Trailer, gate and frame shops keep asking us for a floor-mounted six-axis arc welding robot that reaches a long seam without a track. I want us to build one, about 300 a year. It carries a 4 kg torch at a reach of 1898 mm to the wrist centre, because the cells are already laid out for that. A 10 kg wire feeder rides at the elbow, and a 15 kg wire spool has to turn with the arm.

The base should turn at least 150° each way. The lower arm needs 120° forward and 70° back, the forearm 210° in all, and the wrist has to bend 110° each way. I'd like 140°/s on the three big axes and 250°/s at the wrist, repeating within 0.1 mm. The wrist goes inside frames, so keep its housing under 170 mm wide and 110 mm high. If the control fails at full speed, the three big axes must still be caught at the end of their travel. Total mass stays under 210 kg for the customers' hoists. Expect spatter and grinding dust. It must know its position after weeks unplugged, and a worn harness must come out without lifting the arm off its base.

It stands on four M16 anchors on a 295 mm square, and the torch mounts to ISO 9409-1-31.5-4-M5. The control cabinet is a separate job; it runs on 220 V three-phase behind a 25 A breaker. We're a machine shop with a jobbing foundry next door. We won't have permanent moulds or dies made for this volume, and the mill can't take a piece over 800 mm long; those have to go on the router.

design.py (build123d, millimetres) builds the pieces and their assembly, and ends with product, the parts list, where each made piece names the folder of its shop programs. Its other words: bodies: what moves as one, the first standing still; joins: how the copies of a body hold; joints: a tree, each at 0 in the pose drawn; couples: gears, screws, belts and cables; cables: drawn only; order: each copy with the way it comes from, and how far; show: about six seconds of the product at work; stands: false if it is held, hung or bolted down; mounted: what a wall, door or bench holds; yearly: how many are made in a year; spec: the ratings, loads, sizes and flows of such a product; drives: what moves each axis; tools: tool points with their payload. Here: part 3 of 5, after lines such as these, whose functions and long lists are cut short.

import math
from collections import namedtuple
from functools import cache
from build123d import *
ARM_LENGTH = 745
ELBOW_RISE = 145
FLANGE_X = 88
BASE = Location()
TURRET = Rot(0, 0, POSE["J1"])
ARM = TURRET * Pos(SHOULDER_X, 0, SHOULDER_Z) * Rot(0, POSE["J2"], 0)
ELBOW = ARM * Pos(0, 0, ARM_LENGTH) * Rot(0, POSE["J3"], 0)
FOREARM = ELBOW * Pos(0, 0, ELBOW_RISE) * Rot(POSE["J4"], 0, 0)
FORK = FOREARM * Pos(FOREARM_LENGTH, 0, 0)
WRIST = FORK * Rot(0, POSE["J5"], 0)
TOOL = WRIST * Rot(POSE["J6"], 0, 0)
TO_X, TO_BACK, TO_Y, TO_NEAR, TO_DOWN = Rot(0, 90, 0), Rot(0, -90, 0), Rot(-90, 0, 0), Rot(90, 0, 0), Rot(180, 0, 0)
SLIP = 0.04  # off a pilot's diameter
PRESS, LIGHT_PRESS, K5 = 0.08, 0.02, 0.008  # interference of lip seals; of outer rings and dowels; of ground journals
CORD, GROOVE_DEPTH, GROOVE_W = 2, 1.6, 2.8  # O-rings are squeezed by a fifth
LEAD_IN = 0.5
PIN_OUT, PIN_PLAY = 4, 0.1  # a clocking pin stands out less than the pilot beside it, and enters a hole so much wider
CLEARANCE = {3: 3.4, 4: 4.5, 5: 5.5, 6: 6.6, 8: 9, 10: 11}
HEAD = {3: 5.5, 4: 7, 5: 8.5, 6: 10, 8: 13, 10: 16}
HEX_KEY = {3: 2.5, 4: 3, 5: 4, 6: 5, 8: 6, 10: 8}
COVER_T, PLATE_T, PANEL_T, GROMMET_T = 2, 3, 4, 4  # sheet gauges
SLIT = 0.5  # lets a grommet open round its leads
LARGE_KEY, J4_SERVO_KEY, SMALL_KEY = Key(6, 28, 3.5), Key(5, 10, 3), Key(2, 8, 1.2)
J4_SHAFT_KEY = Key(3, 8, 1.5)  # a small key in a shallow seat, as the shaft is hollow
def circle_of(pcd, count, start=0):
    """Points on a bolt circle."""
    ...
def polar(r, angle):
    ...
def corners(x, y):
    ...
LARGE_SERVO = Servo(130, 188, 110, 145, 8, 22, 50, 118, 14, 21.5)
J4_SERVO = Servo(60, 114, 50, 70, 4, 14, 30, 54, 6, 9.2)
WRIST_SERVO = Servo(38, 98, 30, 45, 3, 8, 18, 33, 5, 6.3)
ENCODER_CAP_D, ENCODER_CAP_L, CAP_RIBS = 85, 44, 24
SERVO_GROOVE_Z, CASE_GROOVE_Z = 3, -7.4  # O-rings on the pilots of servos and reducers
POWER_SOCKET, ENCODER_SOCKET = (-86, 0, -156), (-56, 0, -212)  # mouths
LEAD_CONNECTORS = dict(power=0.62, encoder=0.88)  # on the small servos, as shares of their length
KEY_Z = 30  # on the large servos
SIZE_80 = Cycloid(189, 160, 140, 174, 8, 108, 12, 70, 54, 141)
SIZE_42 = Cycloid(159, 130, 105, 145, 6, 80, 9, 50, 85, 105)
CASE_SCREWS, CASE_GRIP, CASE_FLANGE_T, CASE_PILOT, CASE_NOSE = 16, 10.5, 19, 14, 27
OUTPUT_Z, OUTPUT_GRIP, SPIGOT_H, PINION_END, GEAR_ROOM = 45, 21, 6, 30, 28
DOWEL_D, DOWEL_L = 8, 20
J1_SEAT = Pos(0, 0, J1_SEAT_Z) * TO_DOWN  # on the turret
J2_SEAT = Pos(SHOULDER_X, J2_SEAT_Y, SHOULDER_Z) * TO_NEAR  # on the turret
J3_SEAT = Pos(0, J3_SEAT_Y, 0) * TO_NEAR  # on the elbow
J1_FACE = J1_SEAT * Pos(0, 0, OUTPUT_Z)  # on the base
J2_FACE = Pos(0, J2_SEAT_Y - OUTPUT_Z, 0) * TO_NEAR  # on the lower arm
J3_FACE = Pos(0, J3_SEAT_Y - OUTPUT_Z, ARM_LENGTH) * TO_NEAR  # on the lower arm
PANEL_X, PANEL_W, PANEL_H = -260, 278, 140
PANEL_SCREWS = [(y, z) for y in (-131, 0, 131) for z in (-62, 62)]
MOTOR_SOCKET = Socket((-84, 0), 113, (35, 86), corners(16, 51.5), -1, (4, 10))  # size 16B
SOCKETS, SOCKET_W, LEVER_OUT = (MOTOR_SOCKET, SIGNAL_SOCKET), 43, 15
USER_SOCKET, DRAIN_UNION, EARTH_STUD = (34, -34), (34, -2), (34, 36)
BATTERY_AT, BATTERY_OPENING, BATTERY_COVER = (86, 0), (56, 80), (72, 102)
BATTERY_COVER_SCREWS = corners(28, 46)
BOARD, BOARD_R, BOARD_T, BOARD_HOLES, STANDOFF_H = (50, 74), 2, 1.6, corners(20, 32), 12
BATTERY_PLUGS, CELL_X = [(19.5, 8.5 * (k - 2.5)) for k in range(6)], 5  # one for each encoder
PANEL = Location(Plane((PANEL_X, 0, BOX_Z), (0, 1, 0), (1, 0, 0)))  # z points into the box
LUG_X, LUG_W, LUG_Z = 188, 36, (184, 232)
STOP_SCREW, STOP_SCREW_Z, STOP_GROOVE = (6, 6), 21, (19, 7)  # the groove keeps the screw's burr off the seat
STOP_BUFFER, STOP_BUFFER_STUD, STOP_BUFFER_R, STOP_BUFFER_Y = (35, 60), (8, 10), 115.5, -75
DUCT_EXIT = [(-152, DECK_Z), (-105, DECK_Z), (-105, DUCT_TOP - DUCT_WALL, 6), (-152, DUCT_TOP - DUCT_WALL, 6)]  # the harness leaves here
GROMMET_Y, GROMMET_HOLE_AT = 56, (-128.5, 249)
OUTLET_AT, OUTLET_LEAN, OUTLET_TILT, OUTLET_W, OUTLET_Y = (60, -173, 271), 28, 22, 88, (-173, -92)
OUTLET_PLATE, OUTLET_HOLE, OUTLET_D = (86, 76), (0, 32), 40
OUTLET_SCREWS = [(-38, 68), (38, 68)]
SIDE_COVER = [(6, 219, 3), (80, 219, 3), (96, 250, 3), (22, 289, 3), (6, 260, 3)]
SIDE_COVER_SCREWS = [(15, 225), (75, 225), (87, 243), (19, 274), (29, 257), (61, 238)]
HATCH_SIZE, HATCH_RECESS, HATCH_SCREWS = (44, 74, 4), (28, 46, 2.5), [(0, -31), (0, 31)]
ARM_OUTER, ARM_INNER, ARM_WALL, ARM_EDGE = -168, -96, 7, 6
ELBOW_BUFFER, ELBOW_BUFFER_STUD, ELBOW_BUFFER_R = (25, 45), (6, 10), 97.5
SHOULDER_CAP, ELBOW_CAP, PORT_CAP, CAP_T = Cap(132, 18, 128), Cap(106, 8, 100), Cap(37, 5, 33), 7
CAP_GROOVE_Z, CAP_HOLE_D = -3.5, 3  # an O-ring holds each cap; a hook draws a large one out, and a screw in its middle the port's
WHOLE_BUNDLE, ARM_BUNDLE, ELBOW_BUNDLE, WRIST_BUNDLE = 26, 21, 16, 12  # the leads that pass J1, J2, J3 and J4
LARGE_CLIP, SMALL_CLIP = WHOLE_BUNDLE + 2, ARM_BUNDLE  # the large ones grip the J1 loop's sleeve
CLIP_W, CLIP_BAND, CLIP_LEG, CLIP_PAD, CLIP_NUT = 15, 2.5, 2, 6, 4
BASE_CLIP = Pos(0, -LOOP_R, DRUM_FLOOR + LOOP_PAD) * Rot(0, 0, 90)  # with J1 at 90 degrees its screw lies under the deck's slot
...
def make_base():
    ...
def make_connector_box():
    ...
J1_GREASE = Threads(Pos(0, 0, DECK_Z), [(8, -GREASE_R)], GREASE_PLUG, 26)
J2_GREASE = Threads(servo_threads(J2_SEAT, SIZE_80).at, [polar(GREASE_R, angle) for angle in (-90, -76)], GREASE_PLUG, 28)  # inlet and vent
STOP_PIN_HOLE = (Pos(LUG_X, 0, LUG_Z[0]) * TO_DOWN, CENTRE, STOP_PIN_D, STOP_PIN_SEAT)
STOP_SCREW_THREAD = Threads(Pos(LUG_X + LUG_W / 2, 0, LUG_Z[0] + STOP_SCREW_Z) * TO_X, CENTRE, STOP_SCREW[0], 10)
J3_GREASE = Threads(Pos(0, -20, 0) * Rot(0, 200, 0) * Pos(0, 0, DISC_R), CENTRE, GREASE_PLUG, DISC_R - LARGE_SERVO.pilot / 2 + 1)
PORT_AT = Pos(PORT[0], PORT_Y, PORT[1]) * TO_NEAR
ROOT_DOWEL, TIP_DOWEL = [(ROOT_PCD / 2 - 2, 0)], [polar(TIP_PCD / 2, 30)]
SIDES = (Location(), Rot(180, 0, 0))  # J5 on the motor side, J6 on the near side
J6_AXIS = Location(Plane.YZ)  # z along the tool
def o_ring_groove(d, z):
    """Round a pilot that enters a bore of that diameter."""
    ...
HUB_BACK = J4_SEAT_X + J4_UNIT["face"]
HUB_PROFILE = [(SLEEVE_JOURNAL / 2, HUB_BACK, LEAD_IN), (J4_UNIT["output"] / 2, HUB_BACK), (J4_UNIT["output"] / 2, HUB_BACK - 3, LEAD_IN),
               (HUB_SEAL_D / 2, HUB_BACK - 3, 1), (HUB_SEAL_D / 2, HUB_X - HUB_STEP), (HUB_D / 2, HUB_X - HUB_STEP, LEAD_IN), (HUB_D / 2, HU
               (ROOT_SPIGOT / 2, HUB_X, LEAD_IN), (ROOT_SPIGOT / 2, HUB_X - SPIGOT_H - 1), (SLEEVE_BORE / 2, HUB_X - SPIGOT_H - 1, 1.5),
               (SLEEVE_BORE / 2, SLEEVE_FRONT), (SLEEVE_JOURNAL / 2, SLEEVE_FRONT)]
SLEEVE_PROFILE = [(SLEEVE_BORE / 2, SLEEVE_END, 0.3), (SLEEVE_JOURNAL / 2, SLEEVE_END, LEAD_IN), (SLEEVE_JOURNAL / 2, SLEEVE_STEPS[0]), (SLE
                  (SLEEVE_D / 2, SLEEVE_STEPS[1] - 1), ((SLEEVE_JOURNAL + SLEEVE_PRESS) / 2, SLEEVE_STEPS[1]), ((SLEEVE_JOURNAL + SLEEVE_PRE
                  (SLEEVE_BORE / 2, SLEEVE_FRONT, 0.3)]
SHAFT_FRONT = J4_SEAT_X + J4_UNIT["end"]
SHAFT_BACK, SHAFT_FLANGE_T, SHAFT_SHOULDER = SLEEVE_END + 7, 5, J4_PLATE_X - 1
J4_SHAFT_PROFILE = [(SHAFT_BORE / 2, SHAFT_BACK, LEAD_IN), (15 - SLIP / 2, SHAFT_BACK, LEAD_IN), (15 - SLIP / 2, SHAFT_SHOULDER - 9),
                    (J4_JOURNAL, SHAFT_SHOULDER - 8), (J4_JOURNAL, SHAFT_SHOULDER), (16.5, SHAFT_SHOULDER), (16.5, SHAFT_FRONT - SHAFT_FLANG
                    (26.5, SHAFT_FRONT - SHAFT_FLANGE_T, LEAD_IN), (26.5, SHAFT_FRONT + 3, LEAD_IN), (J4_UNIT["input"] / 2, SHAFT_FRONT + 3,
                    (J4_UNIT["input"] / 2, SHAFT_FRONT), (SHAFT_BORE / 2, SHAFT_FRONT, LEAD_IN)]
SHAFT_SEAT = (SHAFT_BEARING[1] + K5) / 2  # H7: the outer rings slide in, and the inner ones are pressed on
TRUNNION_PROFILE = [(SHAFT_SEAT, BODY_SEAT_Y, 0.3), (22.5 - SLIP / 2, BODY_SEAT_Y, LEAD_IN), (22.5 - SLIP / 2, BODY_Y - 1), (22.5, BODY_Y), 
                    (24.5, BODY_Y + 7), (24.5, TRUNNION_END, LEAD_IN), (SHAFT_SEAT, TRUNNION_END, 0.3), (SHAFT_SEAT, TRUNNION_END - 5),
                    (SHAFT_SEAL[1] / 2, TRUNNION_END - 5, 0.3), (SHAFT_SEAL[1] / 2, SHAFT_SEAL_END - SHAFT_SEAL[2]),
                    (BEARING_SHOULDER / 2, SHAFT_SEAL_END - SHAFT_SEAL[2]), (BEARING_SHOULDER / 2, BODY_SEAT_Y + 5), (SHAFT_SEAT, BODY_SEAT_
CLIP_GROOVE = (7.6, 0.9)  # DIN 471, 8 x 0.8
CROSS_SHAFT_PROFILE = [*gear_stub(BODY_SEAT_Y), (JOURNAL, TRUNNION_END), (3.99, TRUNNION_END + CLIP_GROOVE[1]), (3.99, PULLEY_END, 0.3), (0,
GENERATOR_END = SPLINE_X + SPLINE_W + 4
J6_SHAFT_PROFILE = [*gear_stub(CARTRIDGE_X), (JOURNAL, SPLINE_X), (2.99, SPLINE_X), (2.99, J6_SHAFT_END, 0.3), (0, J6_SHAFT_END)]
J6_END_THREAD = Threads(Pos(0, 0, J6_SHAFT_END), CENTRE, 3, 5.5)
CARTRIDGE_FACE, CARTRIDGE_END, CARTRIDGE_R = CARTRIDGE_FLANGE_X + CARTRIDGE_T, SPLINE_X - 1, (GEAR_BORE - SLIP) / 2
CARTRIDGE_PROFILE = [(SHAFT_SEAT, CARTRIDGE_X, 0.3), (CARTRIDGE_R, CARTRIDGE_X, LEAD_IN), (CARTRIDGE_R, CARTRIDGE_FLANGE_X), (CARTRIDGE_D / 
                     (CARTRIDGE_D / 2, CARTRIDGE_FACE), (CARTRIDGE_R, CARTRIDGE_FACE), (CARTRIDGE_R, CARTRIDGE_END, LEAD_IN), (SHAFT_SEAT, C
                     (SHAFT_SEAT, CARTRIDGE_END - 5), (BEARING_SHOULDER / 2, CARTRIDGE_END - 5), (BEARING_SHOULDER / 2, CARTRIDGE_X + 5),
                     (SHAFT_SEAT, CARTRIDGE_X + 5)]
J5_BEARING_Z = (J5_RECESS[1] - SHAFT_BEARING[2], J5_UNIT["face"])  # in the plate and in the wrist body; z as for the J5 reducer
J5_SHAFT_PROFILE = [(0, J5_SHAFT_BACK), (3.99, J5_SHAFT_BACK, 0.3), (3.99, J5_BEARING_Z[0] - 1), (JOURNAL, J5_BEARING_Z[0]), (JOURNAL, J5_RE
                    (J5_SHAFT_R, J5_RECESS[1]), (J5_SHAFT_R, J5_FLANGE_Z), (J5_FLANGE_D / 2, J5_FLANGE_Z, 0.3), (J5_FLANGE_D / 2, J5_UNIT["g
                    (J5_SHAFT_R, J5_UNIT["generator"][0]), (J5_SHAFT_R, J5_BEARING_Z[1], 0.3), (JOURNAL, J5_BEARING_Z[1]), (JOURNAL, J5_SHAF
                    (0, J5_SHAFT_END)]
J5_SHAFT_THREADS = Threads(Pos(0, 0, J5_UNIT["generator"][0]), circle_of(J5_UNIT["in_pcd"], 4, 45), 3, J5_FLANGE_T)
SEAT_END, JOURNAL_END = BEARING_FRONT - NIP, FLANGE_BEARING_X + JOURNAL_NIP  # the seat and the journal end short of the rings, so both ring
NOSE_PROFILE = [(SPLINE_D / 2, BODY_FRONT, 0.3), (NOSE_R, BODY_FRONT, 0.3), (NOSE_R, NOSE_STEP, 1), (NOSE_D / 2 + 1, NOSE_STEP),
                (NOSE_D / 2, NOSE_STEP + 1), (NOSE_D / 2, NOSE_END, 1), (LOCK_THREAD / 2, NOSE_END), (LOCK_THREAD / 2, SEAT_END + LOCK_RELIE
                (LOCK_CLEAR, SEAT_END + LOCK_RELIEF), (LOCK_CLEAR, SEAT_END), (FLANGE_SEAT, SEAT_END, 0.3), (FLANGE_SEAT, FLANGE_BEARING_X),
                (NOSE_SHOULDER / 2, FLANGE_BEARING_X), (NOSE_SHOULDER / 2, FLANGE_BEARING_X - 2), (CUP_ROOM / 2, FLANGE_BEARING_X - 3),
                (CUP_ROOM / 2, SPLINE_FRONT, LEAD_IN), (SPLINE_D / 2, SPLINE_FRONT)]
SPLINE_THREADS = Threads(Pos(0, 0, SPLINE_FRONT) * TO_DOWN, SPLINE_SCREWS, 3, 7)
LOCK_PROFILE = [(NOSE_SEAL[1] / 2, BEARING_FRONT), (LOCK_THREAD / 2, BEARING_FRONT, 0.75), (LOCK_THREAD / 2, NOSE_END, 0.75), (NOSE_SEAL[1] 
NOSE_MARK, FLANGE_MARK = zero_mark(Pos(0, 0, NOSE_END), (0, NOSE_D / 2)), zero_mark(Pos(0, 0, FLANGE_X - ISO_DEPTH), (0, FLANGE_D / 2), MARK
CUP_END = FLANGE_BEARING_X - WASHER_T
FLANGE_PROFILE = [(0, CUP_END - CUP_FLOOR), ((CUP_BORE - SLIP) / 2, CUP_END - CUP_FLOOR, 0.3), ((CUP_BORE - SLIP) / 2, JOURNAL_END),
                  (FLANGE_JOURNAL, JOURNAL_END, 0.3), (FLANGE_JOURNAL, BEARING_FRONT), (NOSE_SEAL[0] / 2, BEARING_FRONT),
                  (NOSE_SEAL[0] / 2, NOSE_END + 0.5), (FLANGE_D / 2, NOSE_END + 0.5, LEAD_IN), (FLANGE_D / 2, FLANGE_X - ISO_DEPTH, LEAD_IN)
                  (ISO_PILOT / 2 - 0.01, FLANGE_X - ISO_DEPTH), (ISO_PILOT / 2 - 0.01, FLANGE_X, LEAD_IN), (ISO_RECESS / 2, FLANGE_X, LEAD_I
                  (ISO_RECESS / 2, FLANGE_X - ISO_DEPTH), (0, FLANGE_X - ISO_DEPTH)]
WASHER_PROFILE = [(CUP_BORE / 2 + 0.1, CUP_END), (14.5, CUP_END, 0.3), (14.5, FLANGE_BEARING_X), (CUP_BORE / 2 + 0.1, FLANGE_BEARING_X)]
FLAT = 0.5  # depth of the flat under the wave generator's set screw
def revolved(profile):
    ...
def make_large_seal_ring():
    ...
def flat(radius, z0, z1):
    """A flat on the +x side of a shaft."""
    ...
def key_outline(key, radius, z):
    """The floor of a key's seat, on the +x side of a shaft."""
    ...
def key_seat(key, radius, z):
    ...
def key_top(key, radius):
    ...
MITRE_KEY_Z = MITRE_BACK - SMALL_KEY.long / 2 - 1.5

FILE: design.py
J4_KEY_SEAT = (J4_SHAFT_KEY, J4_BEARING[0] / 2, J4_BELT_X)
GEAR_KEY_SEAT = (SMALL_KEY, MITRE_BORE / 2, MITRE_KEY_Z)
PULLEY_KEY_SEAT, J5_KEY_SEAT = ((SMALL_KEY, SHAFT_BEARING[0] / 2, z) for z in (WRIST_BELT_Y, TRAY_Y - WRIST_BELT_Y))
GENERATOR_FLAT = (3, GENERATOR_END - 4.5, GENERATOR_END + 1.5)


def make_j4_hub():
    with BuildPart() as hub:
        turned(HUB_PROFILE)
        counterbored(Pos(0, 0, HUB_BACK + HUB_GRIP), circle_of(J4_UNIT["out_pcd"], J4_SCREWS), 4, HUB_GRIP, 10)
        drilled(Pos(0, 0, HUB_X), ROOT_SCREWS, 5, HUB_STEP)
        drilled(Pos(0, 0, HUB_X), ROOT_DOWEL, SMALL_DOWEL_D - LIGHT_PRESS, SMALL_DOWEL_L - PIN_OUT)
    return hub.part


def make_j4_shaft():
    with BuildPart() as shaft:
        turned(J4_SHAFT_PROFILE)
        drilled(Pos(0, 0, SHAFT_FRONT), circle_of(J4_UNIT["in_pcd"], 6), CLEARANCE[3], SHAFT_FLANGE_T)
        key_seat(*J4_KEY_SEAT)
    return shaft.part


def make_cable_sleeve():
    """Turns with the forearm and keeps the wrist's leads off the fast shaft."""
    return revolved(SLEEVE_PROFILE)


def make_trunnion():
    with BuildPart() as trunnion:
        turned(TRUNNION_PROFILE)
        counterbored(Pos(0, 0, BODY_SEAT_Y + TRUNNION_GRIP), BODY_BOLTS, 4, TRUNNION_GRIP, 20)
    return trunnion.part


def make_cross_shaft():
    with BuildPart() as shaft:
        turned(CROSS_SHAFT_PROFILE)
        d, wide = CLIP_GROOVE
        turned([(d / 2, TRUNNION_END), (5, TRUNNION_END), (5, TRUNNION_END + wide), (d / 2, TRUNNION_END + wide)], mode=Mode.SUBTRACT)
        key_seat(*GEAR_KEY_SEAT)
        key_seat(*PULLEY_KEY_SEAT)
    return shaft.part


def make_j5_shaft():
    """Carries the J5 wave generator between two bearings, and the pulley outside them."""
    with BuildPart() as shaft:
        turned(J5_SHAFT_PROFILE)
        drilled(*J5_SHAFT_THREADS)
        key_seat(*J5_KEY_SEAT)
    return shaft.part


def make_j6_shaft():
    with BuildPart() as shaft:
        turned(J6_SHAFT_PROFILE)
        key_seat(*GEAR_KEY_SEAT)
        flat(*GENERATOR_FLAT)
        tapped(*J6_END_THREAD)
    return shaft.part


def make_j6_cartridge():
    with BuildPart() as cartridge:
        turned(CARTRIDGE_PROFILE)
        drilled(Pos(0, 0, CARTRIDGE_FACE), CARTRIDGE_SCREWS, CLEARANCE[3], CARTRIDGE_T)
    return cartridge.part


def make_nose():
    with BuildPart() as nose:
        turned(NOSE_PROFILE)
        counterbored(Pos(0, 0, BODY_FRONT + NOSE_GRIP), NOSE_HOLES, 3, NOSE_GRIP, 5)
        tapped(*SPLINE_THREADS)
        drilled(*NOSE_MARK)
    return nose.part


def make_lock_ring():
    """Screwed into the nose with a slot spanner, against the bearing's outer ring."""
    with BuildPart() as ring:
        turned(LOCK_PROFILE)
        with Locations((0, 0, NOSE_END)), PolarLocations(0, 2, angular_range=180):
            Box(LOCK_THREAD + 2, *LOCK_SLOT, align=DOWN, mode=Mode.SUBTRACT)
    return ring.part


TOOL_THREADS = Threads(Pos(0, 0, FLANGE_X), circle_of(ISO_PCD, 4, 45), 5, 6.5)
TOOL_PIN_HOLE = (Pos(0, 0, FLANGE_X), [(0, ISO_PCD / 2)], ISO_PIN, 6)
CUP_THREADS = Threads(Pos(0, 0, JOURNAL_END) * TO_DOWN, CUP_SCREWS, 3, 8)
CUP_DOWEL_HOLES = (CUP_THREADS.at, [(x, -y) for x, y in CUP_DOWELS], CUP_DOWEL[0] - LIGHT_PRESS, CUP_DOWEL[1] - CUP_FLOOR - WASHER_T)


def make_tool_flange():
    with BuildPart() as flange:
        turned(FLANGE_PROFILE)
        tapped(*TOOL_THREADS)
        drilled(*TOOL_PIN_HOLE)
        tapped(*CUP_THREADS)
        drilled(*CUP_DOWEL_HOLES)
        drilled(*FLANGE_MARK)
    return flange.part


def make_clamp_washer():
    with BuildPart() as washer:
        turned(WASHER_PROFILE)
        drilled(Pos(0, 0, FLANGE_BEARING_X), CUP_SCREWS, CLEARANCE[3], WASHER_T)
        drilled(Pos(0, 0, FLANGE_BEARING_X), CUP_DOWELS, CUP_DOWEL[0] + LIGHT_PRESS, WASHER_T)
    return washer.part


# ---- Plates and covers, each lying on z = 0
def plate(face, thickness, holes=(), openings=()):
    """holes: (points, diameter)."""
    with BuildPart() as sheet:
        extrude(face, thickness)
        for points, d in holes:
            drilled(Pos(0, 0, thickness), points, d, thickness)
        for opening in openings:
            extrude(opening, thickness, mode=Mode.SUBTRACT)
    return sheet.part


def about(centre, points):
    return [(centre[0] + u, centre[1] + v) for u, v in points]


PANEL_THREADS = [p for socket in SOCKETS for p in about(socket.at, socket.screws)] + about(BATTERY_AT, BATTERY_COVER_SCREWS)


def make_connector_panel():
    openings = [rounded(*socket.cutout, 3, at=socket.at) for socket in SOCKETS] + [rounded(*BATTERY_OPENING, 4, at=BATTERY_AT)]
    return plate(rounded(PANEL_W, PANEL_H, 8), PANEL_T,
                 [(PANEL_SCREWS, CLEARANCE[4]), (PANEL_THREADS, 4), ([USER_SOCKET, DRAIN_UNION], 16.5), ([EARTH_STUD], 6)], openings)


def make_battery_cover():
    return plate(rounded(*BATTERY_COVER, 5), COVER_T, [(BATTERY_COVER_SCREWS, CLEARANCE[4]), (BOARD_HOLES, CLEARANCE[3])])


def make_battery_board():
    return plate(rounded(*BOARD, BOARD_R), BOARD_T, [(BOARD_HOLES, 3.2), ([(CELL_X - 6, -23.25), (CELL_X + 6, 23.25)], 2.64)])


def make_duct_cover():
    return plate(outline(SIDE_COVER), COVER_T, [(SIDE_COVER_SCREWS, CLEARANCE[4])])


def make_outlet_plate():
    wide, long = OUTLET_PLATE
    return plate(rounded(wide, long, 3, at=(0, long / 2)), COVER_T, [(OUTLET_SCREWS, CLEARANCE[4]), ([OUTLET_HOLE], 16.5)])


def make_duct_hatch():
    wide, high, thick = HATCH_SIZE
    with BuildPart() as hatch:
        add(plate(rounded(wide, high, 3), thick, [(HATCH_SCREWS, CLEARANCE[4])]))
        extrude(rounded(*HATCH_RECESS[:2], 3.5, level(thick)), -HATCH_RECESS[2], mode=Mode.SUBTRACT)
    return hatch.part


def make_elbow_cover():
    with BuildSketch() as face:
        add(outline([(y, z + 3 * (z < 100), *r) for y, z, *r in ELBOW_BOX[:2]] + ELBOW_BOX[2:]))
        add(disc(BARREL_R - 0.5, at=(0, ELBOW_RISE)))
    return plate(facing_up(face.face(), Plane.XY), PLATE_T, [(ELBOW_COVER_SCREWS, CLEARANCE[4])])


def make_fork_plate():
    return plate(rounded(*FORK_PLATE, 3), COVER_T, [(FORK_PLATE_SCREWS, CLEARANCE[3])])


def make_gland_plate():
    """Holds the J2 loop's gland clear of the window's edges."""
    return plate(rounded(*GLAND_PLATE), PLATE_T, [(CENTRE, GLAND_THREAD + 0.5), (GLAND_SCREWS, CLEARANCE[5])])


def make_wrist_motor_plate():
    """Its slots tension the belt."""
    half = WRIST_MOTOR_Z
    face = outline([(-21, -half, 2), (20, -half, 2), (24, -14, 2), (56, -14, 3), (56, 14, 3), (24, 14, 2), (20, half, 2), (-21, half, 2)])
    return plate(face, PLATE_T, [(CENTRE, WRIST_SERVO.pilot + 0.3), (motor_screws(WRIST_SERVO), WRIST_SERVO.screw)],
                 [slot(at, CLEARANCE[3], 4) for at in MOTOR_PLATE_SLOTS])


def j5_plate_outline():
    with BuildSketch() as face:
        Circle(32)
        add(outline([(-66, -28, 4), (0, -28), (0, 28), (-66, 28, 4)]))
        fillet([v for v in face.vertices() if abs(abs(v.Y) - 28) < 0.01 and v.X > -30], 20)
    return facing_up(face.face(), Plane.XY)


J5_PLATE_HOLES = circle_of(J5_UNIT["pcd"], 6) + J5_PLATE_SCREWS
J5_PLATE_FLOOR = Pos(0, 0, -J5_RECESS[1]) * TO_DOWN


def make_j5_plate():
    """Holds the J5 reducer in its cheek; its spigot centres the shaft's outer bearing on the reducer."""
    spigot = (J5_UNIT["pilot"] - SLIP) / 2
    with BuildPart() as holder:
        extrude(j5_plate_outline(), J5_PLATE_T)
        turned([(0, 0), (spigot, 0), (spigot, -J5_SPIGOT, 0.3), (J5_RECESS[0] / 2, -J5_SPIGOT), (J5_RECESS[0] / 2, -J5_RECESS[1]), (0, -J5_RECESS[1])])
        drilled(J5_PLATE_FLOOR, CENTRE, 2 * SHAFT_SEAT, SHAFT_BEARING[2], 0.3)
        drilled(J5_PLATE_FLOOR, CENTRE, BEARING_SHOULDER, 2 * J5_PLATE_T)
        counterbored(Pos(0, 0, J5_PLATE_GRIP), J5_PLATE_HOLES, 3, J5_PLATE_GRIP, J5_PLATE_T)
    return holder.part


J4_MOTOR = (J4_MOTOR_AT[0], ELBOW_RISE + J4_MOTOR_AT[1])
J4_BELT_TRAVEL, J4_SHAFT_HOLE = 3, 38
J4_MOTOR_HOLE = J4_SERVO.pilot + J4_BELT_TRAVEL + 1
J4_POST_HOLES = [J4_POST, *about((0, ELBOW_RISE), GUIDE_POSTS)]


def j4_motor_slots():
    return [slot(at, CLEARANCE[4], J4_BELT_TRAVEL, J4_BELT_ANGLE) for at in about(J4_MOTOR, motor_screws(J4_SERVO))]


def make_j4_motor_plate():
    """Carries the J4 servo on slots, and slides off its dowels and the hollow shaft's floating bearing."""
    holes = [(J4_PLATE_SCREWS, CLEARANCE[5]), ([(0, ELBOW_RISE)], J4_SHAFT_HOLE), ([J4_MOTOR], J4_MOTOR_HOLE), ([J4_PLATE_WAY], J4_PLATE_WAY_D), (J4_POST_HOLES, 5)]
    with BuildPart() as carrier:
        add(plate(outline(J4_PLATE), J4_PLATE_T, holes, j4_motor_slots()))
        drilled(Pos(0, ELBOW_RISE, J4_PLATE_T), CENTRE, J4_BEARING[1] + K5, J4_BEARING[2] + 1.5, LEAD_IN)
        drilled(Pos(0, 0, J4_PLATE_T), J4_PLATE_DOWELS, PLATE_DOWEL[0] + LIGHT_PRESS, J4_PLATE_T, LEAD_IN)
    return carrier.part


def make_sleeve_guide():
    """The plain bearing of the cable sleeve's tail. It finds its place on the sleeve before its screws are tightened."""
    with BuildPart() as guide:
        add(plate(outline(GUIDE), GUIDE_T, [(CENTRE, GUIDE_BORE), (GUIDE_POSTS, CLEARANCE[5])]))
        fillet(guide.faces().sort_by(Axis.Z)[0].inner_wires().sort_by(SortBy.LENGTH)[-1].edges(), GUIDE_MOUTH)
        drilled(Pos(0, 0, GUIDE_T), CENTRE, SLEEVE_JOURNAL + SLEEVE_PLAY, GUIDE_SEAT, LEAD_IN)
    return guide.part


def grommet(face, d, at, angle):
    """A rubber plate with a hole that grips the leads, slit toward an angle."""
    return plate(face, GROMMET_T, [([at], d)], [Pos(*at) * Rot(0, 0, angle) * slot((15, 0), SLIT, 30)])


def make_harness_grommet():
    """Closes the duct round the harness."""
    return grommet(outline(DUCT_EXIT), WHOLE_BUNDLE - 1, GROMMET_HOLE_AT, -90)


def make_elbow_grommet():
    """Lines the notch in the elbow's floor."""
    (x, y), (long, wide) = ELBOW_INLET, ELBOW_INLET_SIZE
    face = outline([(ELBOW_BACK, y - wide / 2), (x + long / 2, y - wide / 2, 7), (x + long / 2, y + wide / 2, 7), (ELBOW_BACK, y + wide / 2)])
    return grommet(face, ELBOW_BUNDLE, INLET_HOLE_AT, 180)


def make_forearm_grommet():
    """Pushed into the tip, and pulled out with the leads. It grips them, so that J4 twists them along the forearm and not at their plugs."""
    return grommet(disc((TIP_BORE + GROMMET_SQUEEZE) / 2), WRIST_BUNDLE, CENTRE[0], 90)


# ---- Bought: screws, pins, seals and bearings
@cache
def cap_screw(m, length):
    """ISO 4762."""
    with BuildPart() as screw:
        tip = min(0.12 * m, 0.6)
        turned([(0, -length), (m / 2, -length, tip), (m / 2, 0), (HEAD[m] / 2, 0), (HEAD[m] / 2, m, 0.1 * m), (0, m)])
        with BuildSketch(level(m)):
            RegularPolygon(HEX_KEY[m] / 2, 6, major_radius=False)
        extrude(amount=-0.55 * m, mode=Mode.SUBTRACT)
    return screw.part


@cache
def button_screw(length):
    """ISO 7380, M4."""
    with BuildPart() as screw:
        turned([(0, -length), (2, -length, 0.48), (2, 0), (3.8, 0), (3.8, 0.33), (3.45, 0.88), (2.7, 1.6), (1.55, 2.2), (0, 2.2)])
        with BuildSketch(level(2.2)):
            RegularPolygon(1.25, 6, major_radius=False)
        extrude(amount=-1.5, mode=Mode.SUBTRACT)
    return screw.part


@cache
def countersunk_screw(length):
    """ISO 10642, M5."""
    with BuildPart() as screw:
        turned([(0, -length), (2.5, -length, 0.6), (2.5, 2.5 - COUNTERSINK_D / 2), (COUNTERSINK_D / 2, 0), (0, 0)])
        with BuildSketch():
            RegularPolygon(1.5, 6, major_radius=False)
        extrude(amount=-1.9, mode=Mode.SUBTRACT)
    return screw.part


@cache
def set_screw(m, length):
    """ISO 4026; also the headless grease plugs."""
    with BuildPart() as screw:
        turned([(0, -length), (m / 2, -length, 0.12 * m), (m / 2, 0), (0, 0)])
        with BuildSketch():
            RegularPolygon(m / 4, 6, major_radius=False)
        extrude(amount=-0.4 * length, mode=Mode.SUBTRACT)
    return screw.part


@cache
def dowel(d, length):
    return revolved([(0, 0), (d / 2, 0, 0.1 * d), (d / 2, length, 0.1 * d), (0, length)])


@cache
def o_ring(inside):
    with BuildPart() as ring:
        Torus((inside + CORD) / 2, CORD / 2)
    return ring.part


@cache
def lip_seal(shaft, outside, wide):
    """The air side is z = 0."""
    r, h = shaft / 2, (outside - shaft) / 2
    section = [(0.93, 0), (1, 0.1), (1, 0.9), (0.93, 1), (0.76, 1), (0.72, 0.3), (0.36, 0.3), (0.42, 0.85), (0.25, 0.95), (0, 0.72), (0.2, 0.28), (0.22, 0)]
    return revolved([(r + a * h, b * wide) for a, b in section])


@cache
def inner_ring(d, outside, wide):
    r = d / 2 + 0.16 * (outside - d)
    return revolved([(d / 2, 0), (r, 0), (r, wide), (d / 2, wide)])

@cache
def outer_ring(d, outside, wide):
    r = d / 2 + 0.16 * (outside - d) + 0.2
    return revolved([(r, 0), (outside / 2, 0, 0.3), (outside / 2, wide, 0.3), (r, wide)])


def circlip(inside, outside, thick):
    with BuildPart() as clip:
        extrude(sector(inside / 2, outside / 2, 20, 340, Plane.XY, 0.3), thick)
    return clip.part


@cache
def parallel_key(key):
    """It lies along z, on x = 0."""
    with BuildPart() as body:
        extrude(key_outline(key, key.sunk, 0), key.wide, dir=(1, 0, 0))
    return body.part


def key_at(key, radius, z):
    return Pos(radius - key.sunk, 0, z)


def keyway(key, radius, z0, z1):
    """In a hub."""
    with Locations((0, 0, z0)):
        Box(key_top(key, radius) + 0.2, key.wide, z1 - z0, align=(Align.MIN, Align.CENTER, Align.MIN), mode=Mode.SUBTRACT)


def stop_buffer(body, shank):
    """A polyurethane cylinder between a steel foot, which has the stud, and a steel cap."""
    (d, high), (m, long) = body, shank
    return revolved([(0, -long), (m / 2, -long, 0.8), (m / 2, 0), (d / 2, 0, 0.5), (d / 2, high, 1), (0, high)])


@cache
def nut(flats, bore, high, sides=6):
    """Nuts and standoffs."""
    with BuildPart() as body:
        with BuildSketch():
            RegularPolygon(flats / 2, sides, major_radius=False, rotation=45 * (sides == 4))
            Circle(bore / 2, mode=Mode.SUBTRACT)
        extrude(amount=high)
    return body.part


def studded(flats, high, m, bore, depth):
    """A hexagon on a stud 8 long: a male-female standoff, or a push-in fitting."""
    with BuildPart() as body:
        with BuildSketch():
            RegularPolygon(flats / 2, 6, major_radius=False)
        extrude(amount=high)
        Cylinder(m / 2, 8, align=DOWN)
        drilled(Pos(0, 0, high), CENTRE, bore, depth)
    return body.part


# ---- Bought: servo motors with brake and absolute encoder
def servo_stack(servo):
    """Where stator, brake and encoder lie along the frame."""
    long = servo.length
    encoder = (-long - 24, -long - 4) if servo is LARGE_SERVO else (-0.97 * long, -0.86 * long)
    brake = (-0.93 * long, -0.72 * long) if servo is LARGE_SERVO else (-0.83 * long, -0.67 * long)
    return (brake[1] + 0.04 * long, -0.13 * long), brake, encoder


def servo_frame(servo):
    half, large = servo.frame / 2, servo is LARGE_SERVO
    (_, front), (back, _), encoder = servo_stack(servo)
    with BuildPart() as frame:
        with BuildSketch():
            Rectangle(servo.frame, servo.frame)
            Circle(0.635 * servo.frame if large else 0.68 * servo.frame, mode=Mode.INTERSECT)
        extrude(amount=-servo.length)
        turned([(0, 0), (servo.pilot / 2 - 0.01, 0), (servo.pilot / 2 - 0.01, 6 if large else 2.5, LEAD_IN), (0, 6 if large else 2.5)])
        for at in corners(half, half):  # the corners are cut away behind the flange
            extrude(rounded(2 * servo.notch, 2 * servo.notch, 6 if large else 1, level(-servo.flange), at), -servo.length, mode=Mode.SUBTRACT)
        drilled(Location(), motor_screws(servo), CLEARANCE[servo.screw], servo.flange)
        if large:
            end = -servo.length - ENCODER_CAP_L
            turned([(0, end), (ENCODER_CAP_D / 2, end, 2), (ENCODER_CAP_D / 2, -servo.length), (0, -servo.length)])
            drilled(Pos(0, 0, -servo.length - 6), circle_of(ENCODER_CAP_D + 2, CAP_RIBS, 7.5), 5, ENCODER_CAP_L)
            o_ring_groove(servo.pilot, SERVO_GROOVE_Z)
            for (x, y, z), d, pins in ((POWER_SOCKET, 42, 26), (ENCODER_SOCKET, 20, 12)):
                turned([(0, -22), (d / 2, -22), (d / 2, 0, 1), (pins / 2, 0), (pins / 2, -8), (0, -8)], Pos(x, y, z) * TO_BACK)
            drilled(Pos(0, 0, back), CENTRE, 64, back - encoder[0] + 2)
        else:
            for z in LEAD_CONNECTORS.values():
                with Locations((-half - 3, 0, -z * servo.length)):
                    Box(8, 16, 14)
        low = back if large else encoder[0]
        drilled(Pos(0, 0, front + 2), CENTRE, servo.stator, front + 2 - low)
        drilled(Pos(0, 0, 6), CENTRE, servo.shaft + 0.1, servo.length / 2)
    return frame.part


def sleeve(inside, outside, z0, z1):
    return revolved([(inside / 2, z0), (outside / 2, z0), (outside / 2, z1), (inside / 2, z1)])


def servo_stator(servo):
    return sleeve(0.58 * servo.stator, servo.stator, *servo_stack(servo)[0])


def servo_brake(servo):
    return sleeve(servo.shaft + 1, servo.stator, *servo_stack(servo)[1])


def servo_encoder(servo):
    return sleeve(servo.shaft + 0.2, 64 if servo is LARGE_SERVO else servo.stator, *servo_stack(servo)[2])


def servo_rotor(servo, key, key_z):
    (z0, z1), _, (tail, _) = servo_stack(servo)
    r, core = servo.shaft / 2, 0.28 * servo.stator
    with BuildPart() as rotor:
        turned([(0, tail + 2), (r, tail + 2), (r, z0 + 3), (core, z0 + 3), (core, z1 - 3), (r, z1 - 3), (r, servo.shaft_length, LEAD_IN), (0, servo.shaft_length)])
        key_seat(key, r, key_z)
        if servo is LARGE_SERVO:
            drilled(Pos(0, 0, servo.shaft_length), CENTRE, 6, 18)
    return rotor.part


def angled_plug(d, pins, long, lead):
    """A keyed cable plug; z leaves the socket, and the lead leaves along x."""
    with BuildPart() as plug:
        turned([(0, -7.5), (pins / 2, -7.5), (pins / 2, 0), (d / 2 + 3, 0), (d / 2 + 3, long / 3, 1), (d / 2, long / 3), (d / 2, long, 2), (0, long)])
        with Locations(Pos(0, 0, long - lead - 1) * TO_X):
            Cylinder(lead, d / 2 + 6, align=UP)
    return plug.part


POWER_PLUG, ENCODER_PLUG = (28, 26, 30, 8), (14, 12, 22, 5)


# ---- Bought: cycloidal reducers. Their fine teeth and needle bearings are left out, and their discs don't orbit
def reducer_case(size):
    r, inside = size.body / 2, size.output / 2 + 1
    with BuildPart() as case:
        turned([(inside, -CASE_PILOT), (r - 0.01, -CASE_PILOT, 1), (r - 0.01, 0), (size.flange / 2, 0, LEAD_IN),
                (size.flange / 2, CASE_FLANGE_T, LEAD_IN), (r, CASE_FLANGE_T), (r, CASE_NOSE, LEAD_IN), (inside, CASE_NOSE)])
        o_ring_groove(size.body, CASE_GROOVE_Z)
        drilled(Pos(0, 0, CASE_FLANGE_T), case_screws(size), CLEARANCE[size.case_screw], CASE_FLANGE_T)
        drilled(Pos(0, 0, CASE_FLANGE_T), case_screws(size), HEAD[size.case_screw] + 0.5, CASE_FLANGE_T - CASE_GRIP)
    return case.part


def reducer_bearings(size):
    """The two angular contact main bearings, on their spacer."""
    r, seat = size.output / 2 + 1, size.output / 2 - 9
    return revolved([(seat + 0.1, -CASE_PILOT), (r, -CASE_PILOT), (r, CASE_NOSE), (seat + 0.1, CASE_NOSE), (seat + 0.1, 17), (r - 2, 17), (r - 2, -4),
                     (seat + 0.1, -4)])


def cranks(size):
    return circle_of(0.47 * size.output, 3, 90)


def posts(size):
    return circle_of(0.56 * size.output, 3, 30)


def reducer_carrier(size):
    r, seat, groove = size.output / 2, size.output / 2 - 9, size.spigot / 2 + 3
    with BuildPart() as carrier:
        turned([(21, -22), (r - 18 if size is SIZE_80 else r - 2, -22), (seat, -CASE_PILOT - 1), (seat, -4), (21, -4)])
        turned([(12.5, 17), (seat, 17), (seat, CASE_NOSE + 0.2), (r, CASE_NOSE + 0.2), (r, OUTPUT_Z, 1), (groove + 3.2, OUTPUT_Z),
                (groove + 3.2, OUTPUT_Z - 1.6), (groove, OUTPUT_Z - 1.6), (groove, OUTPUT_Z), (size.spigot / 2, OUTPUT_Z, LEAD_IN),
                (size.spigot / 2, OUTPUT_Z - SPIGOT_H - 1), (12.5, OUTPUT_Z - SPIGOT_H - 1)])
        with Locations((0, 0, -4)), Locations(*posts(size)):
            Cylinder(0.085 * size.output, 21, align=UP)
        with Locations((0, 0, -4)), Locations(*cranks(size)):
            Cylinder(0.05 * size.output, 21, align=UP)
        drilled(Pos(0, 0, OUTPUT_Z), output_screws(size), 10, 16)
        drilled(Pos(0, 0, OUTPUT_Z), dowel_at(size), DOWEL_D - LIGHT_PRESS, DOWEL_L - PIN_OUT)
    return carrier.part


def reducer_disc(size):
    """One of the two lobed discs."""
    r, lobes = size.output / 2 - 3, 39
    with BuildPart() as wheel:
        with BuildSketch():
            with BuildLine():
                Spline(*[polar(r + (-1) ** k, 180 * k / lobes) for k in range(2 * lobes)], periodic=True)
            make_face()
        extrude(amount=10)
        for points, d in ((CENTRE, 26), (posts(size), 0.17 * size.output + 4), (cranks(size), 0.1 * size.output)):
            drilled(Pos(0, 0, 10), points, d, 10)
    return wheel.part


def reducer_input_gear(size):
    """Drawn on the servo's shaft."""
    end, hub = size.gap + PINION_END, LARGE_SERVO.shaft_length
    with BuildPart() as gear:
        turned([(11, 9, LEAD_IN), (18, 9, 1), (18, hub - 1), (11, hub + 5), (11, end, LEAD_IN), (3.3, end), (3.3, hub), (11, hub)])
        with Locations((11, 0, 9)):
            Box(5.6, LARGE_KEY.wide, hub - 14, align=UP, mode=Mode.SUBTRACT)
        with Locations((0, 0, end)), PolarLocations(11, 14):
            Box(6, 2.2, 14, align=DOWN, mode=Mode.SUBTRACT)
    return gear.part


# ---- Bought: strain wave gears
def j4_housing():
    u, r = J4_UNIT, J4_UNIT["body"] / 2 - 0.01
    with BuildPart() as case:
        turned([(18, -u["depth"]), (r, -u["depth"], 1), (r, 0), (u["flange"] / 2, 0), (u["flange"] / 2, u["flange_t"]), (r, u["flange_t"]), (r, u["face"] - 4, 1),
                (u["output"] / 2 + 0.3, u["face"] - 4), (u["output"] / 2 + 0.3, 2), (18, 2)])
        drilled(Pos(0, 0, u["flange_t"]), circle_of(u["pcd"], J4_SCREWS), CLEARANCE[4], u["flange_t"])
    return case.part


def j4_output():
    u = J4_UNIT
    with BuildPart() as output:
        turned([(18, 2.3), (u["output"] / 2 - 0.01, 2.3), (u["output"] / 2 - 0.01, u["face"], LEAD_IN), (18, u["face"])])
        drilled(Pos(0, 0, u["face"]), circle_of(u["out_pcd"], J4_SCREWS), 4, 8)
    return output.part


def j4_input():
    u, r = J4_UNIT, J4_UNIT["input"] / 2 - 0.01
    with BuildPart() as shaft:
        turned([(u["bore"] / 2, u["end"]), (r, u["end"], LEAD_IN), (r, -u["depth"] - 0.4), (17.7, -u["depth"] - 0.4), (17.7, u["face"] - 2),
                (u["bore"] / 2, u["face"] - 2)])
        drilled(Pos(0, 0, u["end"]) * TO_DOWN, circle_of(u["in_pcd"], 6), 3, 5.5)
    return shaft.part


def j5_housing():
    u, r = J5_UNIT, J5_UNIT["body"] / 2 - 0.01
    with BuildPart() as case:
        turned([(u["pilot"] / 2, 0, 0.3), (r, 0), (r, u["length"], LEAD_IN), (u["output"] / 2 + 0.2, u["length"]), (u["output"] / 2 + 0.2, 12), (u["pilot"] / 2, 12)])
        drilled(TO_DOWN, circle_of(u["pcd"], 6), 3, 7)
    return case.part


def j5_output():
    u, r = J5_UNIT, J5_UNIT["output"] / 2 - 0.01
    with BuildPart() as output:
        turned([(6.5, 16), (21, 16), (21, u["generator"][0]), (21.8, u["generator"][0]), (21.8, 12.3), (r, 12.3), (r, u["face"], LEAD_IN), (6.5, u["face"])])
        drilled(Pos(0, 0, u["face"]), circle_of(u["out_pcd"], 8, 22.5), 4, 8)
    return output.part


def j5_input():
    """The bare wave generator."""
    r, (back, front) = J5_UNIT["bore"] / 2, J5_UNIT["generator"]
    with BuildPart() as plug:
        turned([(r, back, 0.3), (20.8, back), (20.8, front, LEAD_IN), (r, front)])
        drilled(Pos(0, 0, front), J5_SHAFT_THREADS.points, CLEARANCE[3], front - back)
    return plug.part


def circular_spline():
    with BuildPart() as ring:
        turned([(CUP_D / 2 + 0.15, SPLINE_X), (SPLINE_D / 2 - 0.01, SPLINE_X, 0.3), (SPLINE_D / 2 - 0.01, SPLINE_X + SPLINE_W, 0.3),
                (CUP_D / 2 + 0.15, SPLINE_X + SPLINE_W)])
        drilled(Pos(0, 0, SPLINE_X + SPLINE_W), SPLINE_SCREWS, CLEARANCE[3], SPLINE_W)
    return ring.part


def flexspline():
    r, boss = CUP_D / 2, CUP_BOSS / 2
    with BuildPart() as cup:
        turned([(r - 0.6, SPLINE_X), (r, SPLINE_X), (r, CUP_END - 0.3, 1.5), (boss, CUP_END - 0.3), (boss, CUP_END), (CUP_BORE / 2, CUP_END),
                (CUP_BORE / 2, CUP_END - CUP_FLOOR), (boss, CUP_END - CUP_FLOOR), (boss, CUP_END - 0.9), (r - 0.6, CUP_END - 0.9, 1.2)])
        drilled(Pos(0, 0, CUP_END), CUP_SCREWS, CLEARANCE[3], CUP_FLOOR)
        drilled(Pos(0, 0, CUP_END), CUP_DOWELS, CUP_DOWEL[0] + LIGHT_PRESS, CUP_FLOOR)
    return cup.part


def set_screw_at(tip, z, length):
    """Where a set screw stands when its tip is on a key or a flat."""
    return Pos(tip + length, 0, z) * TO_X


def set_screw_hole(z, m, reach):
    drilled(Pos(reach, 0, z) * TO_X, CENTRE, m, reach)


def wave_generator():
    with BuildPart() as plug:
        turned([(3, SPLINE_X), (CUP_D / 2 - 0.75, SPLINE_X), (CUP_D / 2 - 0.75, SPLINE_X + SPLINE_W, LEAD_IN), (7.3, SPLINE_X + SPLINE_W), (7.3, GENERATOR_END),
                (3, GENERATOR_END)])
        set_screw_hole(GENERATOR_END - 2, 3, 8)
    return plug.part


# ---- Bought: mitre gears, pulleys and belts
MITRE_SCREW_Z = 14


def mitre_gear(phase):
    """The apex of its cone is the origin."""
    flank = [(MITRE_R - 1.75, 0.86), (MITRE_R, 0.7), (MITRE_R + 1.3, 0.26)]
    tooth = [(r, -w) for r, w in flank] + flank[::-1]
    heel = [(Rot(0, 0, phase + 360 * k / MITRE_TEETH) * Pos(r, w, MITRE_R)).position for k in range(MITRE_TEETH) for r, w in tooth]
    with BuildPart() as gear:
        loft([Face(Wire.make_polygon([p * share for p in heel])) for share in (MITRE_TOE / MITRE_R, 1)], ruled=True)
        turned([(0, MITRE_R), (7, MITRE_R), (7, MITRE_BACK, 0.3), (0, MITRE_BACK)])
        drilled(Pos(0, 0, MITRE_BACK), CENTRE, MITRE_BORE, MITRE_BACK)
        keyway(*GEAR_KEY_SEAT[:2], MITRE_TOE, MITRE_BACK)
        set_screw_hole(MITRE_SCREW_Z, 3, 8)
    return gear.part


def pitch_radius(teeth):
    return teeth * BELT_PITCH / (2 * math.pi)


PITCH_LINE = 0.38  # above the pulley's teeth


@cache
def pulley(teeth, shaft, key, screw, flanged=False):
    """The belt runs at z = 0. The servo's pulley guides it, and it slides off the plain one."""
    r, half = pitch_radius(teeth) - PITCH_LINE, PULLEY_W / 2
    groove = [(r, -1.15), (r - 1.3, -0.7), (r - 1.3, 0.7), (r, 1.15)]
    with BuildPart() as wheel:
        points = [(Rot(0, 0, 360 * k / teeth) * Pos(u, v)).position for k in range(teeth) for u, v in [(math.sqrt(u * u - v * v), v) for u, v in groove]]
        extrude(Face(Wire.make_polygon(points)), half, both=True)
        if flanged:
            with Locations(*[(0, 0, way * (half + PULLEY_FLANGE_T / 2)) for way in (1, -1)]):
                Cylinder(r + 1.9, PULLEY_FLANGE_T)
        Hole(shaft / 2)
        keyway(key, shaft / 2, -PULLEY_W, PULLEY_W)
        set_screw_hole(0, screw, r + 1)
    return wheel.part


@cache
def belt(pulleys, centres):
    """Round two pulleys at x = 0 and x = centres. Its teeth are drawn on the free runs only"""
    r1, r2 = map(pitch_radius, pulleys)
    lean = math.asin((r1 - r2) / centres)
    run = centres * math.cos(lean)

    def on_run(along, out, way):
        return (r1 + out) * math.sin(lean) + along * math.cos(lean), way * ((r1 + out) * math.cos(lean) - along * math.sin(lean))

    def band(out):
        with BuildSketch() as sketch:
            with BuildLine():
                for way in (1, -1):
                    Line(on_run(0, out, way), on_run(run, out, way))
                ThreePointArc(on_run(0, out, 1), (-r1 - out, 0), on_run(0, out, -1))
                ThreePointArc(on_run(run, out, 1), (centres + r2 + out, 0), on_run(run, out, -1))
            make_face()
        return sketch.sketch

    bands = band(0.9), band(-PITCH_LINE)
    tooth = [(-1, 0), (-0.55, -1.5), (0.55, -1.5), (1, 0)]
    with BuildPart() as loop:
        with BuildSketch():
            add(bands[0])
            add(bands[1], mode=Mode.SUBTRACT)
            add([facing_up(Face(Wire.make_polygon([on_run(BELT_PITCH * k + u, v, way) for u, v in tooth])), Plane.XY)
                 for way in (1, -1)
                 for k in range(3, int(run / BELT_PITCH) - 2)])
        extrude(amount=BELT_W / 2, both=True)
    return loop.part


# ---- Bought: sockets and clips
def bulkhead_socket(size):
    """A housing with its insert and its lever, drawn shut; z leaves the panel."""
    body, (across, along) = size.long - 20, size.contacts
    with BuildPart() as socket:
        extrude(rounded(SOCKET_W, size.long, 5), 4)
        extrude(rounded(SOCKET_W, body, 5), 29)
        with BuildSketch(level(17)):
            reach = SOCKET_W / 2 + LEVER_OUT
            add(rounded(reach + 6, body + 2, 3, at=(size.lever * (reach - 6) / 2, 0)))
            add(rounded(LEVER_OUT - 6, body - 10, 2, at=(size.lever * (reach - LEVER_OUT / 2 - 2), 0)), mode=Mode.SUBTRACT)
        extrude(amount=8)
        extrude(rounded(35, body - 9, 3, level(29)), -15, mode=Mode.SUBTRACT)
        extrude(rounded(size.cutout[0] - 1, size.cutout[1] - 2, 3), -PANEL_T - 9)
        with Locations((0, 0, 14)), GridLocations(29 / across, (body - 20) / along, across, along):
            Cylinder(1.25 if size is MOTOR_SOCKET else 0.8, 9, align=UP)
        drilled(Pos(0, 0, 4), size.screws, CLEARANCE[4], 4)
    return socket.part


@cache
def round_socket(flange, panel):
    """A panel socket or union with a threaded M16 barrel; z leaves the panel."""
    return revolved([(0, -panel - 10), (8, -panel - 10), (8, 0), (flange / 2, 0), (flange / 2, 2, LEAD_IN), (6, 2), (6, -4), (0, -4)])


def connector_ways(kind):
    """Middles of the three plugs' backs. The motors' block lies under its ear and the encoders' above, so that one screw holds both."""
    z = CONNECTOR[2] / 2 if kind == "encoder" else CONNECTOR_EAR_T - 0.5 - CONNECTOR[2] / 2
    return [(CONNECTOR_AT[0] + k * PLUG_PITCH, CONNECTOR_AT[1] - CONNECTOR[1] / 2 - PLUG_OUT, z) for k in (-1, 0, 1)]


def wrist_connector(kind):
    """The block with its three plugs, which pull out along -y; the origin is the hole in its ear."""
    wide, long, thick = CONNECTOR
    with BuildPart() as block:
        extrude(rounded(wide, long, 1, level(connector_ways(kind)[0][2]), CONNECTOR_AT), thick / 2, both=True)
        for x, y, z in connector_ways(kind):
            extrude(rounded(*PLUGS[kind], 1.5, side(y), (x, z)), -PLUG_OUT)
        extrude(outline([(-6, -6, 3), (6, -6, 3), (6, 2), (12, 2), (12, 12), (-6, 12, 3)]), CONNECTOR_EAR_T)
        drilled(Pos(0, 0, CONNECTOR_EAR_T), CENTRE, CLEARANCE[5], CONNECTOR_EAR_T)
    return block.part


@cache
def harness_clip(d, with_nut=False):
    """A lined P-clip, drawn closed."""
    r, (screw,) = d / 2 + CLIP_BAND, clip_screw(d)
    with BuildPart() as clip:
        with BuildSketch(Plane.XZ):
            with Locations((0, r)):
                Circle(r)
            Rectangle(screw[0] + 7, CLIP_LEG, align=Align.MIN)
            with Locations((0, r)):
                Circle(d / 2, mode=Mode.SUBTRACT)
        extrude(amount=CLIP_W / 2, both=True)
        drilled(Pos(0, 0, CLIP_LEG), [screw], CLEARANCE[5], CLIP_LEG)
        if with_nut:
            add(Pos(*screw, CLIP_LEG) * nut(9, 5, CLIP_NUT, 4))
    return clip.part


CLAMP_AXIS = CONDUIT_D / 2 + CLAMP_BAND


def conduit_clamp():
    """A saddle on two screws; a rib in it catches the conduit's corrugations. Its halves are drawn as one"""
    with BuildPart() as clamp:
        extrude(rounded(*CLAMP_FOOT, 3), CLAMP_FOOT_T)
        with Locations(Pos(0, 0, CLAMP_AXIS) * TO_Y):
            Cylinder(CLAMP_AXIS - 0.5, CLAMP_FOOT[1])
            Cylinder(CONDUIT_D / 2, CLAMP_FOOT[1], mode=Mode.SUBTRACT)
        drilled(Pos(0, 0, CLAMP_FOOT_T), CLAMP_SCREWS, CLEARANCE[5], CLAMP_FOOT_T)
    return clamp.part


def conduit_gland():
    """z leaves the plate."""
    way = ARM_BUNDLE / 2
    return revolved([(way, -GLAND_BARREL, 2), (GLAND_THREAD / 2, -GLAND_BARREL, 0.8), (GLAND_THREAD / 2, 0), (GLAND_D / 2, 0), (GLAND_D / 2, GLAND_H, 1.5),
                     (CONDUIT_D / 2, GLAND_H), (CONDUIT_D / 2, 8), (way, 8)])


@cache
def ring_terminal(m):
    with BuildPart() as lug:
        with BuildSketch():
            Circle(m)
            with Locations((8, 0)):
                Rectangle(12, 5)
            Circle(m / 2 + 0.2, mode=Mode.SUBTRACT)
        extrude(amount=1)
    return lug.part


# ---- Where things sit
def spots(at, points):
    return [at * Pos(*p) for p in points]


def point(at, *p):
    return [round(v, 3) for v in (at * Pos(*p)).position]


def way(at, *v):
    return [round(c, 6) for c in (at * Pos(*v)).position - at.position]


def copies(name, first, last=None):
    return [f"{name}-{k}" for k in range(first, (last or first) + 1)]


# The three cycloidal joints: the case and its servo on one link, the carrier on the other
Main = namedtuple("Main", "size case carrier servo")
J1, J2, J3 = MAINS = [Main(size, link * seat, other * face * Pos(0, 0, -OUTPUT_Z), link * seat * Pos(0, 0, -size.gap) * Rot(0, 0, turn))
                      for size, link, seat, other, face, turn in ((SIZE_80, TURRET, J1_SEAT, BASE, J1_FACE, 90), (SIZE_80, TURRET, J2_SEAT, ARM, J2_FACE, 0),
                                                                  (SIZE_42, ELBOW, J3_SEAT, ARM, J3_FACE, 0))]
DISC_Z = (-3.8, 6.8)
POWER_PLUG_AT = [j.servo * Pos(POWER_SOCKET) * TO_BACK * Rot(0, 0, turn) for j, turn in zip(MAINS, (0, -90, 0))]
ENCODER_PLUG_AT = [j.servo * Pos(ENCODER_SOCKET) * TO_BACK * Rot(0, 0, turn) for j, turn in zip(MAINS, (90, -90, 60))]
CLIPS = [(BASE * BASE_CLIP, LARGE_CLIP), (ARM * ARM_CLIP, SMALL_CLIP)]
CLAMPS = [TURRET * GUARD_CLAMP, ARM * ARM_CLAMP, ELBOW * ELBOW_CLAMP]
GLAND_PLATE_AT = ARM * GLAND_SEAT
EARTH_POINTS = [BASE * BASE_EARTH, ARM * ARM_EARTH]
STRAP_TERMINAL_AT = [at * Pos(0, 0, EARTH_WASHER[2]) for at in EARTH_POINTS]
EARTH_TERMINAL_AT = [PANEL * Pos(*EARTH_STUD, k) * Rot(0, 0, turn) for k, turn in enumerate((165, 290, 225))]
STOP_PIN_AT = TURRET * STOP_PIN_HOLE[0]
STOP_SCREW_AT = TURRET * Pos(LUG_X, 0, STOP_SCREW_THREAD.at.position.Z) * Pos(STOP_GROOVE[0] / 2 + STOP_SCREW[1], 0, 0) * TO_X
CAPS = [(ARM * Pos(0, ARM_OUTER + SHOULDER_CAP.sunk, 0) * TO_NEAR, SHOULDER_CAP), (ARM * Pos(0, ARM_OUTER + ELBOW_CAP.sunk, ARM_LENGTH) * TO_NEAR, ELBOW_CAP),
        (ELBOW * PORT_AT * Pos(0, 0, -PORT_CAP.sunk), PORT_CAP)]
GREASE_OUTLETS = [j.carrier * Pos(0, 0, OUTPUT_Z + OUTPUT_GRIP) for j in MAINS]
GREASE_INLETS = [link * hole.at * Pos(*hole.points[0]) for link, hole in ((TURRET, J1_GREASE), (TURRET, J2_GREASE), (ELBOW, J3_GREASE))]
GREASE_VENT = TURRET * J2_GREASE.at * Pos(*J2_GREASE.points[1])
COVER_OUT = PANEL * Pos(*BATTERY_AT, -PANEL_T - COVER_T)
BOARD_AT = COVER_OUT * Pos(0, 0, COVER_T + STANDOFF_H)
PANEL_OUT = PANEL * Pos(0, 0, -PANEL_T)
SIDE_COVER_AT = TURRET * Location(side(OUTLET_Y[0]))
ELBOW_COVER_AT = ELBOW * Location(Plane.YZ.offset(ELBOW_BACK - PLATE_T))

J4_FIXED, J4_TURNING = ELBOW * J4_AXIS, FOREARM * Location(Plane.YZ)
J4_CASE, J4_SHAFT_AT = J4_FIXED * Pos(0, 0, J4_SEAT_X), J4_FIXED * Rot(0, 0, 180)  # the shaft's set screw faces the side port
J4_PLATE_AT = ELBOW * Location(Plane.YZ.offset(J4_PLATE_X - J4_PLATE_T))
J4_SERVO_AT = J4_FIXED * Pos(*J4_MOTOR_AT, J4_PLATE_X) * TO_DOWN * Rot(0, 0, 90)
J4_POST_AT = J4_PLATE_AT * Pos(*J4_POST) * TO_DOWN
GUIDE_AT = J4_PLATE_AT * Pos(0, ELBOW_RISE, -GUIDE_POST_H - GUIDE_T)
CONNECTOR_SEATS = {kind: J4_POST_AT * Pos(0, 0, J4_POST_H + k * CONNECTOR_EAR_T) for k, kind in enumerate(PLUGS)}
J4_KEYS = [(J4_SHAFT_KEY, J4_BEARING[0] / 2), (J4_SERVO_KEY, J4_SERVO.shaft / 2)]
J4_PULLEY_AT = [J4_SHAFT_AT * Pos(0, 0, J4_BELT_X), J4_SERVO_AT * Pos(0, 0, J4_PLATE_X - J4_BELT_X)]

CHEEKS = [FORK * turn for turn in SIDES]
MOTOR_PLATE_AT = [cheek * Pos(WRIST_MOTOR_X, TRAY_Y, WRIST_MOTOR_Z) * TO_Y for cheek in CHEEKS]
J5_CASE, J5_OUTPUT_AT = FORK * Pos(0, TRAY_Y, 0) * TO_NEAR, WRIST * Pos(0, TRAY_Y, 0) * TO_NEAR
J5_PLATE_AT = FORK * Pos(0, TRAY_Y, 0) * TO_Y
CROSS, J6_FIXED, J6_TURNING = WRIST * TO_NEAR, WRIST * J6_AXIS, TOOL * J6_AXIS
WRIST_PULLEY_AT = [J5_CASE * Pos(0, 0, TRAY_Y - WRIST_BELT_Y), MOTOR_PLATE_AT[0] * Pos(0, 0, WRIST_BELT_Y - TRAY_Y),
                   CROSS * Pos(0, 0, WRIST_BELT_Y), MOTOR_PLATE_AT[1] * Pos(0, 0, WRIST_BELT_Y - TRAY_Y)]
WRIST_BELT_AT = [cheek * Pos(0, WRIST_BELT_Y, 0) * TO_NEAR * Rot(0, 0, math.degrees(math.atan2(WRIST_MOTOR_Z, WRIST_MOTOR_X))) for cheek in CHEEKS]

SHAFT_BEARING_AT = [CROSS * Pos(0, 0, BODY_SEAT_Y), CROSS * Pos(0, 0, TRUNNION_END - 5), J6_FIXED * Pos(0, 0, CARTRIDGE_X), J6_FIXED * Pos(0, 0, SPLINE_X - 6),
                    *[J5_CASE * Pos(0, 0, z) for z in J5_BEARING_Z]]
WRIST_KEY_AT = [*[at * key_at(*PULLEY_KEY_SEAT[:2], 0) for at in WRIST_PULLEY_AT], *[at * key_at(*GEAR_KEY_SEAT) for at in (CROSS, J6_FIXED)]]
SMALL_SET_SCREWS = [at * set_screw_at(key_top(*PULLEY_KEY_SEAT[:2]), 0, 4) for at in WRIST_PULLEY_AT]
HUB_SET_SCREWS = [*[at * set_screw_at(key_top(*GEAR_KEY_SEAT[:2]), MITRE_SCREW_Z, 4) for at in (CROSS, J6_FIXED)],
                  J6_FIXED * set_screw_at(GENERATOR_FLAT[0] - FLAT, GENERATOR_END - 2, 4)]

if __name__ == "__main__":
    big, alike = (J1, J2), (J1, J3)
    frame, stator, brake, encoder = (f(LARGE_SERVO) for f in (servo_frame, servo_stator, servo_brake, servo_encoder))
    rotor, wrist_rotor = servo_rotor(LARGE_SERVO, LARGE_KEY, KEY_Z), servo_rotor(WRIST_SERVO, SMALL_KEY, WRIST_BELT_Y - TRAY_Y)
    case_80, bearings_80, carrier_80, disc_80, input_80 = (f(SIZE_80) for f in (reducer_case, reducer_bearings, reducer_carrier, reducer_disc, reducer_input_gear))
    large_ring, disc_42, motor_plate, post = make_large_seal_ring(), reducer_disc(SIZE_42), make_wrist_motor_plate(), nut(5.5, 3, STANDOFF_H)
    power_plug, encoder_plug = angled_plug(*POWER_PLUG), angled_plug(*ENCODER_PLUG)
    wrist_frame, wrist_stator, wrist_brake, wrist_encoder = (f(WRIST_SERVO) for f in (servo_frame, servo_stator, servo_brake, servo_encoder))
    cap_rings = [at * Pos(0, 0, CAP_GROOVE_Z) * o_ring(cap.d - 2 * CORD) for at, cap in CAPS]
    washer, toothed_washer, clamp = sleeve(4.3, 9, 0, 0.8), sleeve(*EARTH_WASHER[:2], 0, EARTH_WASHER[2]), conduit_clamp()
    bumper, elbow_bumper = stop_buffer(STOP_BUFFER, STOP_BUFFER_STUD), stop_buffer(ELBOW_BUFFER, ELBOW_BUFFER_STUD)
    guide_post, guide_washer = studded(8, GUIDE_POST_H, 5, 5, 10), sleeve(5.3, 10, 0, 1)
    assembly = Compound(children=[
        BASE * make_base(),  # Base-1
        BASE * make_connector_box(),  # Connector box-1
